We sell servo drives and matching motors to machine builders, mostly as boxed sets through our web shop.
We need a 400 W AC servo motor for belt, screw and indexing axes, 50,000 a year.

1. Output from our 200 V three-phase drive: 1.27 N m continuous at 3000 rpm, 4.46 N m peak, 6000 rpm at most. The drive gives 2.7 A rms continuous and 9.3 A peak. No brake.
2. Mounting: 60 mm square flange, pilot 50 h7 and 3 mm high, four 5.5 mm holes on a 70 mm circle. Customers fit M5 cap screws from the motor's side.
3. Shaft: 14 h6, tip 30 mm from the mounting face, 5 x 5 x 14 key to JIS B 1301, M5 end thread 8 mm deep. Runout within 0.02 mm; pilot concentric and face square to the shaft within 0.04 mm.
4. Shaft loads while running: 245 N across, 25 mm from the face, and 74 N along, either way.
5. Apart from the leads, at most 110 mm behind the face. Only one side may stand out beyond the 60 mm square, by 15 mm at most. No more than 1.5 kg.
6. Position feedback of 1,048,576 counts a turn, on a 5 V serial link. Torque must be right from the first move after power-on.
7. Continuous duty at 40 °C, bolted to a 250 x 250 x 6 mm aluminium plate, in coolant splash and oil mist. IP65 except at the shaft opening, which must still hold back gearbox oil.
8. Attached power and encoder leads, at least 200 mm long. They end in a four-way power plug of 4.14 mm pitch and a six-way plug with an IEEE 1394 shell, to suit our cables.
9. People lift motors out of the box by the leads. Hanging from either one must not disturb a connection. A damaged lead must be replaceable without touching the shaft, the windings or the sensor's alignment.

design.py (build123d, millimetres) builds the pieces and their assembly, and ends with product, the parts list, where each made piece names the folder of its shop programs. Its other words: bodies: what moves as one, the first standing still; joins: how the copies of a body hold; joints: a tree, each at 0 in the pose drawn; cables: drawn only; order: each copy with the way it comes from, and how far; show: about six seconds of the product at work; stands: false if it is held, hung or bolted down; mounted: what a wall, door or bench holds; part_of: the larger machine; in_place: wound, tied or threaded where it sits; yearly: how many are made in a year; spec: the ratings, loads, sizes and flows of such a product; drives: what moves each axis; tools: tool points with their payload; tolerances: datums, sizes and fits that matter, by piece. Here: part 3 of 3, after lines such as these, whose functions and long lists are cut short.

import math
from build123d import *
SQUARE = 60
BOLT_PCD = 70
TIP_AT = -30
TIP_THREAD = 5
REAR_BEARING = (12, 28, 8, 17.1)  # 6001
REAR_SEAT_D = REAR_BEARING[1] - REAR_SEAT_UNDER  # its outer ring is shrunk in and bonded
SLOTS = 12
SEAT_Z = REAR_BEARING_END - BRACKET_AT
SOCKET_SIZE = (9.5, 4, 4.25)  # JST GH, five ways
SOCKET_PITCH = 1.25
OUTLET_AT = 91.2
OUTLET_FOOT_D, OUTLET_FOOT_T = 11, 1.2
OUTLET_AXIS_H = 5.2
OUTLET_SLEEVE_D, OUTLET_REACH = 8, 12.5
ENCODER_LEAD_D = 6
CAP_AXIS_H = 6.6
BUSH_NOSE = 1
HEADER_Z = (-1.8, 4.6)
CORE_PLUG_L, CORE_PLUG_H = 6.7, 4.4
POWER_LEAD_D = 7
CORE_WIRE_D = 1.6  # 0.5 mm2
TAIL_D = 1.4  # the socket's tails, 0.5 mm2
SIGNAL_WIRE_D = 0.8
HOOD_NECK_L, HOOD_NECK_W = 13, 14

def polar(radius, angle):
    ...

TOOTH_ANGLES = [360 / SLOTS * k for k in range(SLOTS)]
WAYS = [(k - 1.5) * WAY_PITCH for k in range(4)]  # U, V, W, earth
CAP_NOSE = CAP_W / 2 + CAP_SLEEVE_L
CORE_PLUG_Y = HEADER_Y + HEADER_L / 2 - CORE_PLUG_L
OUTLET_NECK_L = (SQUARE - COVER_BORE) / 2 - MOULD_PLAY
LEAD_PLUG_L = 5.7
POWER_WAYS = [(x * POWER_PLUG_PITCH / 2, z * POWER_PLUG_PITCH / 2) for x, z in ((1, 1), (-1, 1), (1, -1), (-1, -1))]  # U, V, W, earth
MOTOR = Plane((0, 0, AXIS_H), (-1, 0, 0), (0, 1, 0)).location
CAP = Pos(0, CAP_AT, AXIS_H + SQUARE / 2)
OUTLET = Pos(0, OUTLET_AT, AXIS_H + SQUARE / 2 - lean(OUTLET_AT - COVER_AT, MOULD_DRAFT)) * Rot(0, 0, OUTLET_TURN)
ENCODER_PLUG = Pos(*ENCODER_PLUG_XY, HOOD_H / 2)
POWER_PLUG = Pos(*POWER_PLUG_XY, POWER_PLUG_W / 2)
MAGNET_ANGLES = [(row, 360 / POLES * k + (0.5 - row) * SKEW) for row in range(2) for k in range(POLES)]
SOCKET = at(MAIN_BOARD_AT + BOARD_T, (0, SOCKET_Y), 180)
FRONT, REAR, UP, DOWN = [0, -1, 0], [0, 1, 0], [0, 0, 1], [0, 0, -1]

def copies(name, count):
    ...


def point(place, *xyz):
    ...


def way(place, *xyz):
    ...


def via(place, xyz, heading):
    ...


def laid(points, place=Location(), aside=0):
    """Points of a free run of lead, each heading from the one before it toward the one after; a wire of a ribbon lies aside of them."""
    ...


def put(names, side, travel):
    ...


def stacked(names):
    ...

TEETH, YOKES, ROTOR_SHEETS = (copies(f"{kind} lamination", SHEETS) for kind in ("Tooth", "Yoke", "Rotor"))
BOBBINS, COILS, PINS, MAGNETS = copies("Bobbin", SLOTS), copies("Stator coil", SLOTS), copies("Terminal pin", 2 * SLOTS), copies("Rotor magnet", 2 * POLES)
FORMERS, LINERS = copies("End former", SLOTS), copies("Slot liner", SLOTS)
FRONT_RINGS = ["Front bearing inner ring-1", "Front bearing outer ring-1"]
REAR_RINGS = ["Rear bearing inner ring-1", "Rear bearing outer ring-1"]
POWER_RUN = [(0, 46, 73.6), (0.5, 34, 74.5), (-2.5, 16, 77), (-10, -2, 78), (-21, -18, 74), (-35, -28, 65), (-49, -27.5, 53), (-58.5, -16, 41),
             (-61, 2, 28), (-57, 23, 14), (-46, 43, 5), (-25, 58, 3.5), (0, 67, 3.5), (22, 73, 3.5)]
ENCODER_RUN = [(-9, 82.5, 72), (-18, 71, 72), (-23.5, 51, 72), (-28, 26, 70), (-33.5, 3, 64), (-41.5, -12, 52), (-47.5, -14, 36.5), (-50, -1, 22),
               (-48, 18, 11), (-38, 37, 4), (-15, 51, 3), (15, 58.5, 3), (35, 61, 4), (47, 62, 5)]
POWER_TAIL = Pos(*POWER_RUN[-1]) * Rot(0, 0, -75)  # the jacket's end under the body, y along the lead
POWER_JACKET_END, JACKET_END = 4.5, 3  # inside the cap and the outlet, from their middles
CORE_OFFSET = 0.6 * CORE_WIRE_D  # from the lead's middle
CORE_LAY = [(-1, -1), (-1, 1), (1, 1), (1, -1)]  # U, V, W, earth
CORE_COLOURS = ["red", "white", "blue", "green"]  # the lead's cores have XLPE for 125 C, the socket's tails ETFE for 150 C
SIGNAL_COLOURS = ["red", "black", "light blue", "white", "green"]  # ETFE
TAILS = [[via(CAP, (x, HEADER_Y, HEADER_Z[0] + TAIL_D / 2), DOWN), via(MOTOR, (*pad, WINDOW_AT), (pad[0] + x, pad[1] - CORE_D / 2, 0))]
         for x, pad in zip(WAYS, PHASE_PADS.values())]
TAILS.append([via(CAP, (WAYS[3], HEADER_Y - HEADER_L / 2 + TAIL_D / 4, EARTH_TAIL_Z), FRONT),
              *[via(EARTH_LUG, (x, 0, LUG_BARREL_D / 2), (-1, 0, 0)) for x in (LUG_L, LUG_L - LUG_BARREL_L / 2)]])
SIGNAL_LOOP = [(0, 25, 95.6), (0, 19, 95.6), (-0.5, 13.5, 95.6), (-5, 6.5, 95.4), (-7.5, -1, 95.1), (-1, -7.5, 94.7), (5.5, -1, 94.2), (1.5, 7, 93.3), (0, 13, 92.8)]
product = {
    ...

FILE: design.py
    # Rail 1: 200 V three-phase from the drive, 2.7 A rms, 9.3 A peak: power plug, power lead, core plug and power socket under the cap, U (red),
    #   V (white) and W (blue) to the connection board, then four coils a phase to the star. Earth (green) goes to its own screw in the frame.
    # Rail 2: 5 V, 0.1 A from the drive: encoder plug, encoder lead, lead plug, main board. Its 3.3 V regulator feeds controller, memory, temperature sensor and
    #   transceiver; the emitter takes 16 mA from 5 V. Position and temperature go back on the RS-485 pair.
    # There is no brake. Fuses, overload protection and the stop circuit (safe torque off) are in the drive.
    "cables": [
        {"d": POWER_LEAD_D, "finish": "black rubber", "through": [
            via(CAP, (0, -POWER_JACKET_END, CAP_AXIS_H), FRONT), via(CAP, (0, -CAP_NOSE - BUSH_NOSE, CAP_AXIS_H), FRONT), *laid(POWER_RUN), via(POWER_TAIL, (0, 0, 0), REAR)]},
        *[{"d": CORE_WIRE_D, "finish": f"{colour} XLPE", "through": [
            via(CAP, (x * CORE_OFFSET, -POWER_JACKET_END, CAP_AXIS_H + z * CORE_OFFSET), REAR),
            *[via(CAP, (entry, CORE_PLUG_Y + y, HEADER_Z[1] + CORE_PLUG_H / 2), REAR) for y in (0, CORE_PLUG_L / 2)]]}
          for colour, (x, z), entry in zip(CORE_COLOURS, CORE_LAY, WAYS)],
        *[{"d": TAIL_D, "finish": f"{colour} ETFE", "through": tail} for colour, tail in zip(CORE_COLOURS, TAILS)],
        *[{"d": CORE_WIRE_D, "finish": f"{colour} XLPE", "through": [
            via(POWER_TAIL, (math.copysign(CORE_OFFSET, x), 0, math.copysign(CORE_OFFSET, z)), REAR), via(POWER_PLUG, (x, 0, z), REAR), via(POWER_PLUG, (x, 4, z), REAR)]}
          for colour, (x, z) in zip(CORE_COLOURS, POWER_WAYS)],
        # The encoder lead's shield goes on as the green wire
        {"d": ENCODER_LEAD_D, "finish": "black rubber", "through": [
            via(OUTLET, (JACKET_END, 0, OUTLET_AXIS_H), (1, 0, 0)), via(OUTLET, (OUTLET_REACH, 0, OUTLET_AXIS_H), (1, 0, 0)), *laid(ENCODER_RUN),
            via(ENCODER_PLUG, (0, 0, 0), (1, 0, 0)), via(ENCODER_PLUG, (HOOD_NECK_L / 2, 0, 0), (1, 0, 0))]},
        *[{"d": SIGNAL_WIRE_D, "finish": f"{colour} ETFE", "through": [
            via(OUTLET, (JACKET_END, (2 - k) * SIGNAL_WIRE_D, OUTLET_AXIS_H), (-1, 0, 0)), via(OUTLET, (0, (2 - k) * SIGNAL_WIRE_D, 2), DOWN),
            via(MOTOR, ((2 - k) * SIGNAL_WIRE_D, SQUARE / 2 - OUTLET_NECK_L - OUTLET_FOOT_T, OUTLET_AT), (0, -1, 0)), *laid(SIGNAL_LOOP, MOTOR, (2 - k) * SIGNAL_WIRE_D),
            via(SOCKET, ((2 - k) * SOCKET_PITCH, LEAD_PLUG_L + 0.6 - SOCKET_SIZE[1] / 2, SOCKET_SIZE[2] / 2), (0, -1, 0))]}
          for k, colour in enumerate(SIGNAL_COLOURS)],
    ],
    "order": [
        # A bobbin is moulded round its two pins, not pushed on them
        # Bobbin and end former stand on the winder's mandrel; the liner goes round them, then the wire
        *[{"group": f"pole {k + 1}", "steps": [
            {"put": PINS[2 * k:2 * k + 2]}, put(BOBBINS[k], FRONT, 10), put(FORMERS[k], FRONT, 10), *[{"put": [name], "in_place": "wound"} for name in (LINERS[k], COILS[k])]]}
          for k in range(SLOTS)],
        {"group": "yoke", "steps": stacked(YOKES)},
        {"group": "wound stator", "steps": [
            *stacked(TEETH), *[put(f"@pole {k + 1}", way(MOTOR, *polar(1, a), 0), 15) for k, a in enumerate(TOOTH_ANGLES)],
            put("@yoke", FRONT, 55), put("Connection board-1", REAR, 10)]},
        {"group": "rotor core", "steps": stacked(ROTOR_SHEETS)},
        {"group": "bracket", "steps": [
            {"put": ["Rear bracket-1"]}, put(REAR_RINGS, FRONT, 20), put("Circlip-1", FRONT, 10), put("Rear O-ring-1", FRONT, 15), put("Dowel-2", FRONT, 15)]},
        # The magnets are laid against the front ring; the rear ring is then pressed home on core or magnets, whichever is longer
        # The balanced rotor stands on its rear shoulder in a tube anvil, and the front bearing is pressed on by its inner ring
        {"group": "magnet rotor", "steps": [
            {"put": ["Shaft-1"]}, *[put(name, REAR, 70) for name in ("Balance ring-1", "@rotor core")],
            *[put(magnet, way(MOTOR, *polar(1, a), 0), 10) for magnet, (_, a) in zip(MAGNETS, MAGNET_ANGLES)],
            *[put(name, REAR, 70) for name in ("Balance ring-2", "Rotor sleeve-1")], put(FRONT_RINGS, FRONT, 55)]},
        {"group": "flange", "steps": [{"put": ["Front flange-1"]}, put("Front O-ring-1", REAR, 15), put("Dowel-1", REAR, 15)]},
        {"group": "seal", "steps": [{"put": ["Seal cover-1"]}, put("Oil seal-1", REAR, 15), put("Seal cover O-ring-1", REAR, 15)]},
        # The lead is threaded through bush and cap, crimped, drawn back between the cheeks and locked by the keeper
        {"group": "cap", "steps": [
            {"put": ["Power cap-1"]}, put("Cable bush-1", FRONT, 10), {"put": ["Cable clamp ring-1"], "path": [[0, 8, 0], [0, 0, -20]]},
            put("Lead keeper-1", DOWN, 15), put("Core plug-1", DOWN, 15)]},
        {"group": "detector", "steps": [
            {"put": ["Detector board-1"]}, put("Photodetector-1", REAR, 10), put(["Link header-1", "Link header pins-1"], REAR, 10), put("Reticle-1", REAR, 10)]},
        {"group": "hub", "steps": [{"put": ["Encoder hub-1"]}, put("Hub pin-1", way(MOTOR, 1, 0, 0), 10)]},
        {"group": "board", "steps": [{"put": ["Main board-1"]}, put("Temperature sensor-1", REAR, 10), put("Lead socket-1", REAR, 10), put(["Link socket-1", "Link socket contacts-1"], FRONT, 10)]},
        # The lid of the optical chamber is soldered and washed on the bench
        {"group": "lid", "steps": [{"put": ["Dust ring-1"]}, put("@board", REAR, 15), put("Emitter-1", REAR, 15)]},
        {"group": "cover", "steps": [
            {"put": ["Encoder cover-1"]}, put("Encoder outlet-1", UP, 15), *[put(name, way(OUTLET, 1, 0, 0), 15) for name in ("Lead ferrule-1", "Outlet clamp ring-1")]]},
        {"put": ["Frame-1"]}, put("Dowel-3", UP, 10), put("@wound stator", REAR, 65), put("Power socket-1", UP, 20),
        *[put(name, UP, 15) for name in ("Earth contact washer-1", "Earth lug-1", "Earth washer-1", "Earth screw-1")],
        {"put": ["Potting-1"], "in_place": "poured"},
        put("@flange", FRONT, 20), put("@bracket", REAR, 25), put(copies("Tie screw", 4), REAR, 90),
        # The rotor is guided in through the flange and pressed home by its tip; a tube anvil through the pilot bore backs the rear inner ring alone
        put("@magnet rotor", FRONT, 95), put("Wave washer-1", FRONT, 45), put("Shim-1", FRONT, 45), put("@seal", FRONT, 45), put(copies("Seal cover screw", 3), FRONT, 15),
        put("Cap gasket-1", UP, 10), put("@cap", UP, 20), put(copies("Cap screw", 4), UP, 25),
        # The shim is picked by the measured height of the reticle over the bearing
        put("Encoder base-1", REAR, 15), put("@detector", REAR, 15), put("Hub shim-1", REAR, 20), put("@hub", REAR, 20), put("Hub screw-1", REAR, 20),

        # With the shaft turning in its own bearings, the disc is centred by its track to 0.002 and bonded; then the detector board, whose
        #   rim stands out beside the disc, is nudged to the strongest signal and bonded
        put("Code disc-1", REAR, 20), put("@lid", REAR, 15), put(copies("Encoder screw", 3), REAR, 25), {"put": ["Lead plug-1"], "path": [[0, 0, -4], [0, 15, 0]]},
        put("Cover gasket-1", REAR, 15), put("@cover", REAR, 20), put(copies("Cover screw", 4), REAR, 25),
        put("Key-1", way(MOTOR, 1, 0, 0), 10), put("Power plug-1", REAR, 20), put(["Encoder plug-1", "Encoder plug shell-1", "Encoder plug insert-1"], [1, 0, 0], 20),
    ],
    "show": [{"move": {"shaft": -90}, "seconds": 0.7}, {"move": {"shaft": -180}, "seconds": 0.7}, {"move": {"shaft": -270}, "seconds": 0.7},
             {"move": {"shaft": 0}, "seconds": 1.2}, {"move": {"shaft": 1440}, "seconds": 3, "steady": True}],
    "tolerances": {"Rear bracket": {"features": [{"at": [0, 0, SEAT_Z - REAR_BEARING[2] / 2], "d": REAR_SEAT_D, "size": "JS7"}]}},  # the seat is drawn in the middle of P7
    "spec": {
        "grams": 1300,
        "volts": 200,
        "watts": 400,
        "ip": 65,
        "mates": [["Front flange-1", f"PCD {BOLT_PCD}"], ["Shaft-1", f"M{TIP_THREAD}"]],
        "loads": [{"on": "Shaft-1", "newtons": 245, "way": DOWN, "at": point(MOTOR, 0, 0, -25)},
                  {"on": "Shaft-1", "newtons": 74, "way": FRONT, "at": point(MOTOR, 0, 0, TIP_AT)},
                  {"joint": "shaft", "newton_metres": 4.46}],
    },
}
